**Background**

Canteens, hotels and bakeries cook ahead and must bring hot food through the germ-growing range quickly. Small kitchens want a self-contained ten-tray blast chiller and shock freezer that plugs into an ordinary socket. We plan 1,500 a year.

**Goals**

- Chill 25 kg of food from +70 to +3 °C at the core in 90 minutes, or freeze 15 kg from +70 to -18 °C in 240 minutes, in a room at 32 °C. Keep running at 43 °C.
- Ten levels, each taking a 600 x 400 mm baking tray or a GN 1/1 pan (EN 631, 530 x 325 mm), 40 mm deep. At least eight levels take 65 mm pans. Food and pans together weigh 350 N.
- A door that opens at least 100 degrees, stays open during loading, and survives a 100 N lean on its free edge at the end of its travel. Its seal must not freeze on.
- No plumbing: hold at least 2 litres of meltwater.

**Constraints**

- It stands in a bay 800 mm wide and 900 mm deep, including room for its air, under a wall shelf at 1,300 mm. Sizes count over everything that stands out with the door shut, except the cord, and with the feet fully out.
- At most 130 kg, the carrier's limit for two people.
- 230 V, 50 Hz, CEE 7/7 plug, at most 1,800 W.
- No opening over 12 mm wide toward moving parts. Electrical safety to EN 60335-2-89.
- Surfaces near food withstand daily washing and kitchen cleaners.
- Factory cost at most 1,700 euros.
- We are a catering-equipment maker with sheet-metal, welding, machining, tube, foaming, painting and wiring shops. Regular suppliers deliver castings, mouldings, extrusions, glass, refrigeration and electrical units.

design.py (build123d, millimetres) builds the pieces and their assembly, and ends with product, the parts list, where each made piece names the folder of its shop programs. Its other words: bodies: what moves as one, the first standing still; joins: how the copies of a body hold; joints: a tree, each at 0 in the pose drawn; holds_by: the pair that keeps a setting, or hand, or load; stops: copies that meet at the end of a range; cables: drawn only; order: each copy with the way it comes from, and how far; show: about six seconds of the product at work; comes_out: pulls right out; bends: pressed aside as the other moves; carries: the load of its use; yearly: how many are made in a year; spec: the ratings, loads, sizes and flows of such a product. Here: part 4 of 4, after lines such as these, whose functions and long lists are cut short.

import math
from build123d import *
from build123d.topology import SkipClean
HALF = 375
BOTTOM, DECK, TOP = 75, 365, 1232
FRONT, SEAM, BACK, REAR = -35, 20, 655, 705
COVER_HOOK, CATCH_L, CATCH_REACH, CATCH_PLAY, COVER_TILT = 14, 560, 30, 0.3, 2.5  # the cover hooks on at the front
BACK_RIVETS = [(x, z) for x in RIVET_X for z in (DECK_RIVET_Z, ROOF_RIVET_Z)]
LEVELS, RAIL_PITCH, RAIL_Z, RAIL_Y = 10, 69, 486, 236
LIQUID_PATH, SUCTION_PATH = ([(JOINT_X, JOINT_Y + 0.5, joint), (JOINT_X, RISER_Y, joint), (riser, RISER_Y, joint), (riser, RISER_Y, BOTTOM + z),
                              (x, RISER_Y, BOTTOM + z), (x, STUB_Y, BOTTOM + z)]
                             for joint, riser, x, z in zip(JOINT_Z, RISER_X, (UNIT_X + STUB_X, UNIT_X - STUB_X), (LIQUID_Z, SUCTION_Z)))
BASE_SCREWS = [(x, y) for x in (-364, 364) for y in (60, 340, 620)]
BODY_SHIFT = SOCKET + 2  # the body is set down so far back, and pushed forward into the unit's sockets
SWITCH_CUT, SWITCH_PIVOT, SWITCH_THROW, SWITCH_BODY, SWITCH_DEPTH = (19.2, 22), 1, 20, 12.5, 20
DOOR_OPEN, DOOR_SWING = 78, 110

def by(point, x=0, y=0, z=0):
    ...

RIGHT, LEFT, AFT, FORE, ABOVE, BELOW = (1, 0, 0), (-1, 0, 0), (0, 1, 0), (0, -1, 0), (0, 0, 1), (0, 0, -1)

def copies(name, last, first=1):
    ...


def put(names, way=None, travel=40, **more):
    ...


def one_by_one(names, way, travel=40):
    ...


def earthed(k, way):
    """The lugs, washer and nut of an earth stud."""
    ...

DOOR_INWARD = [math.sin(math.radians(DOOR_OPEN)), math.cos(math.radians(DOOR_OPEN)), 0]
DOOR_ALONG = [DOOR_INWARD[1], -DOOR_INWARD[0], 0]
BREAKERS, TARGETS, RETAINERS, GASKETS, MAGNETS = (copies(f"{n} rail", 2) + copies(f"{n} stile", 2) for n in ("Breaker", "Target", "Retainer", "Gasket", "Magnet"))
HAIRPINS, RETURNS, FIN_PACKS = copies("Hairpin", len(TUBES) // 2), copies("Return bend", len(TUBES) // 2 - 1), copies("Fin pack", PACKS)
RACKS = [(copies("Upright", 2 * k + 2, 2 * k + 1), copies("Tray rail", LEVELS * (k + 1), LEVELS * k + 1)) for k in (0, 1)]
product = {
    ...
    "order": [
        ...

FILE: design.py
        {"group": "suction line", "steps": [put("Suction line-1"), put("Suction deck grommet-1", along="Suction line-1"), put("Suction sleeve-1", along="Suction line-1")]},

        {"group": "body", "steps": [
            put("Deck-1"), put("Sill-1", ABOVE), put("@left stile", LEFT, 60), put("Head-1", FORE), put("Cover catch-1", FORE), put("@right stile", RIGHT, 60), put("Roof-1", ABOVE),
            put("Left side-1", LEFT), put("Right side-1", RIGHT), *one_by_one(TARGETS, FORE), put("Heater conduit-1", BELOW, 70),
            put("@liner", AFT, 750), put("Drain-1", ABOVE, 90), *one_by_one(["Harness conduit-1", "@liquid line", "@suction line"], AFT, 250),
            put("Rear cover-1", AFT, 60), put(copies("Rivet", len(BACK_RIVETS)), AFT),
            # the seams are taped from inside before the pour; the tape is left out
            put("Body foam-1", in_place="poured"), put(copies("Body plug", 2), AFT),
            put("Frame heater-1", in_place="threaded"), put("Heater grommet-1", BELOW, 220), put("Sill seal-1", in_place="poured"),
            *one_by_one(BREAKERS, FORE), put("Drain hose-1", BELOW), put("Hose clip-1", BELOW, 300)]},
        put("@body", path=[[0, BODY_SHIFT, 0], [0, 0, 400]]), put(copies("Base screw", len(BASE_SCREWS)), BELOW, 20), put("Grommet-1", FORE),
        {"group": "evaporator", "steps": [
            put("Left cheek-1"), *one_by_one(FIN_PACKS, RIGHT), put("Right cheek-1", RIGHT), put(HAIRPINS, LEFT, 500), put(copies("Coil bar", 2), AFT), put(RETURNS, RIGHT),
            put(["Expansion valve-1", "Elbow-1"], RIGHT), put(["Liquid tail-1", "Suction tail-1"], FORE), put(["Liquid connector-1", "Suction connector-1"], AFT),
            put("Valve bulb-1", RIGHT), put("Bulb strap-1", in_place="tied"), put("Bulb lagging-1", in_place="wound")]},
        put("@evaporator", FORE, 700), put(copies("Coil washer", 4), FORE), put(copies("Coil nut", 4), FORE),
        # the circuit is now leak tested, evacuated and charged, which has no step
        {"group": "fan panel", "steps": [
            put("Fan panel-1"), put(copies("Fan ring", 2), AFT), put("Probe holder-1", FORE), put("Panel grommet-1", RIGHT),
            *[put([f"Fan {part}-{k}" for part in ("guard", "legs", "motor", "plate screws", "impeller")], FORE, 80) for k in (1, 2)],
            put(copies("Fan washer", 8), FORE), put(copies("Fan screw", 8), FORE), put(copies("Fan nut", 8), AFT), put("Air sensor-1", ABOVE)]},
        put("@fan panel", path=[[0, 0, 20], [0, -600, 0]]), put(copies("Panel screw", 8), FORE), put("Core probe-1", ABOVE, 100),
        put(copies("Rack spacer", 4), RIGHT), put(copies("Rack spacer", 8, 5), LEFT),
        *[step for (uprights, rails), way, name in zip(RACKS, (RIGHT, LEFT), ("left rack", "right rack")) for step in (
            {"group": name, "steps": [put(uprights), put(rails, way)]}, put(f"@{name}", path=[[20 * way[0], 0, 0], [0, -500, 0]]))],
        put(copies("Rack nut", 4), RIGHT), put(copies("Rack nut", 8, 5), LEFT),
        {"group": "lower hinge", "steps": [put("Lower bracket-1"), put("Lug guard-1", ABOVE)]},
        put("@lower hinge", FORE), put(copies("Bracket washer", 2), FORE), put(copies("Hinge washer", 2), FORE), put(copies("Hinge screw", 2), FORE),
        {"group": "front panel", "steps": [
            put("Front panel-1"), put([*copies("Controller stud", 4), "Earth stud-1"], AFT), *earthed(5, AFT), put(["Controller-1", "LED display-1"], AFT),
            put(copies("Controller nut", 4), AFT), put("Overlay-1", FORE), put(["Switch-1", "Rocker-1"], FORE), put("Door switch-1", AFT)]},
        put("@front panel", FORE, 100), put(copies("Front screw", 2), LEFT), put(copies("Front screw", 4, 3), RIGHT),
        {"group": "door liner", "steps": [put("Door liner-1"), *one_by_one(RETAINERS, DOOR_INWARD)]},
        *[{"group": gasket, "steps": [put(gasket), put(magnet, way, 800)]} for gasket, magnet, way in zip(GASKETS, MAGNETS, [DOOR_ALONG] * 2 + [ABOVE] * 2)],
        {"group": "gasket", "steps": [put("@" + GASKETS[0]), *one_by_one([f"@{gasket}" for gasket in GASKETS[:0:-1]], DOOR_INWARD)]},
        {"group": "door", "steps": [
            put("Door skin-1"), put("Bottom channel-1", BELOW), put("Door stop-1", BELOW), put("Top channel-1", ABOVE), put("Door grip-1", DOOR_ALONG), put("Hinge bush-1", ABOVE),
            put("Door magnet-1", ABOVE), put("Hinge pocket-1", path=[[50 * v for v in DOOR_ALONG[:2]] + [50], [40 * v for v in DOOR_INWARD]]), put("@door liner", DOOR_INWARD),
            put("Door foam-1", in_place="poured"), put(copies("Door plug", 2), BELOW), put(["Hinge cartridge-1", "Hinge spindle-1"], BELOW, 150), put("Stop buffer-1", BELOW)]},
        put("@door", ABOVE, 20),
        {"group": "upper hinge", "steps": [put("Upper bracket-1"), put("Hinge pin-1", BELOW)]},
        put("@upper hinge", ABOVE), put(copies("Bracket washer", 4, 3), FORE), put(copies("Hinge washer", 4, 3), FORE), put(copies("Hinge screw", 4, 3), FORE), put("@gasket", DOOR_INWARD, 15),
        put("Rear guard-1", AFT, 60), put(copies("Rear screw", 4), AFT, 80), put("Cord grommet-1", AFT),
        put("Top cover-1", turn={"at": [0, FRONT + COVER_HOOK, TOP], "axis": RIGHT, "angle": COVER_TILT}, path=[[0, -COVER_HOOK, 0], [0, 0, 60]]), put(copies("Cover screw", 3), AFT),
        put("Drain plug-1", ABOVE), put("Drip tray-1", FORE, 620), put("Plug-1", AFT, 100),
    ],
    "show": [
        {"move": {"switch": SWITCH_THROW}, "seconds": 0.4},
        {"light": True, "seconds": 0.3},
        {"move": {"lower fan": 1080, "upper fan": 1080}, "seconds": 1.2, "steady": True},
        {"move": {"door": -DOOR_OPEN}, "seconds": 1.5},
        {"move": {"lower fan": 2160, "upper fan": 2160, "condenser fan": 1080}, "seconds": 1.2, "steady": True},
        {"move": {"door": 0}, "seconds": 1.5},
    ],
    "carries": [{"on": copies("Tray rail", 2 * LEVELS), "newtons": 350}],  # 25 kg of food in ten pans
    "spec": {
        "size": [2 * HALF, None, TOP], "volts": 230, "watts": 1475, "hot": {"Frame heater-1": 40},
        "flows": [{"of": "refrigerant", "bar": 25, "in": by(LIQUID_PATH[-1], y=20), "out": by(SUCTION_PATH[-1], y=20), "bore": 4}],
    },
}
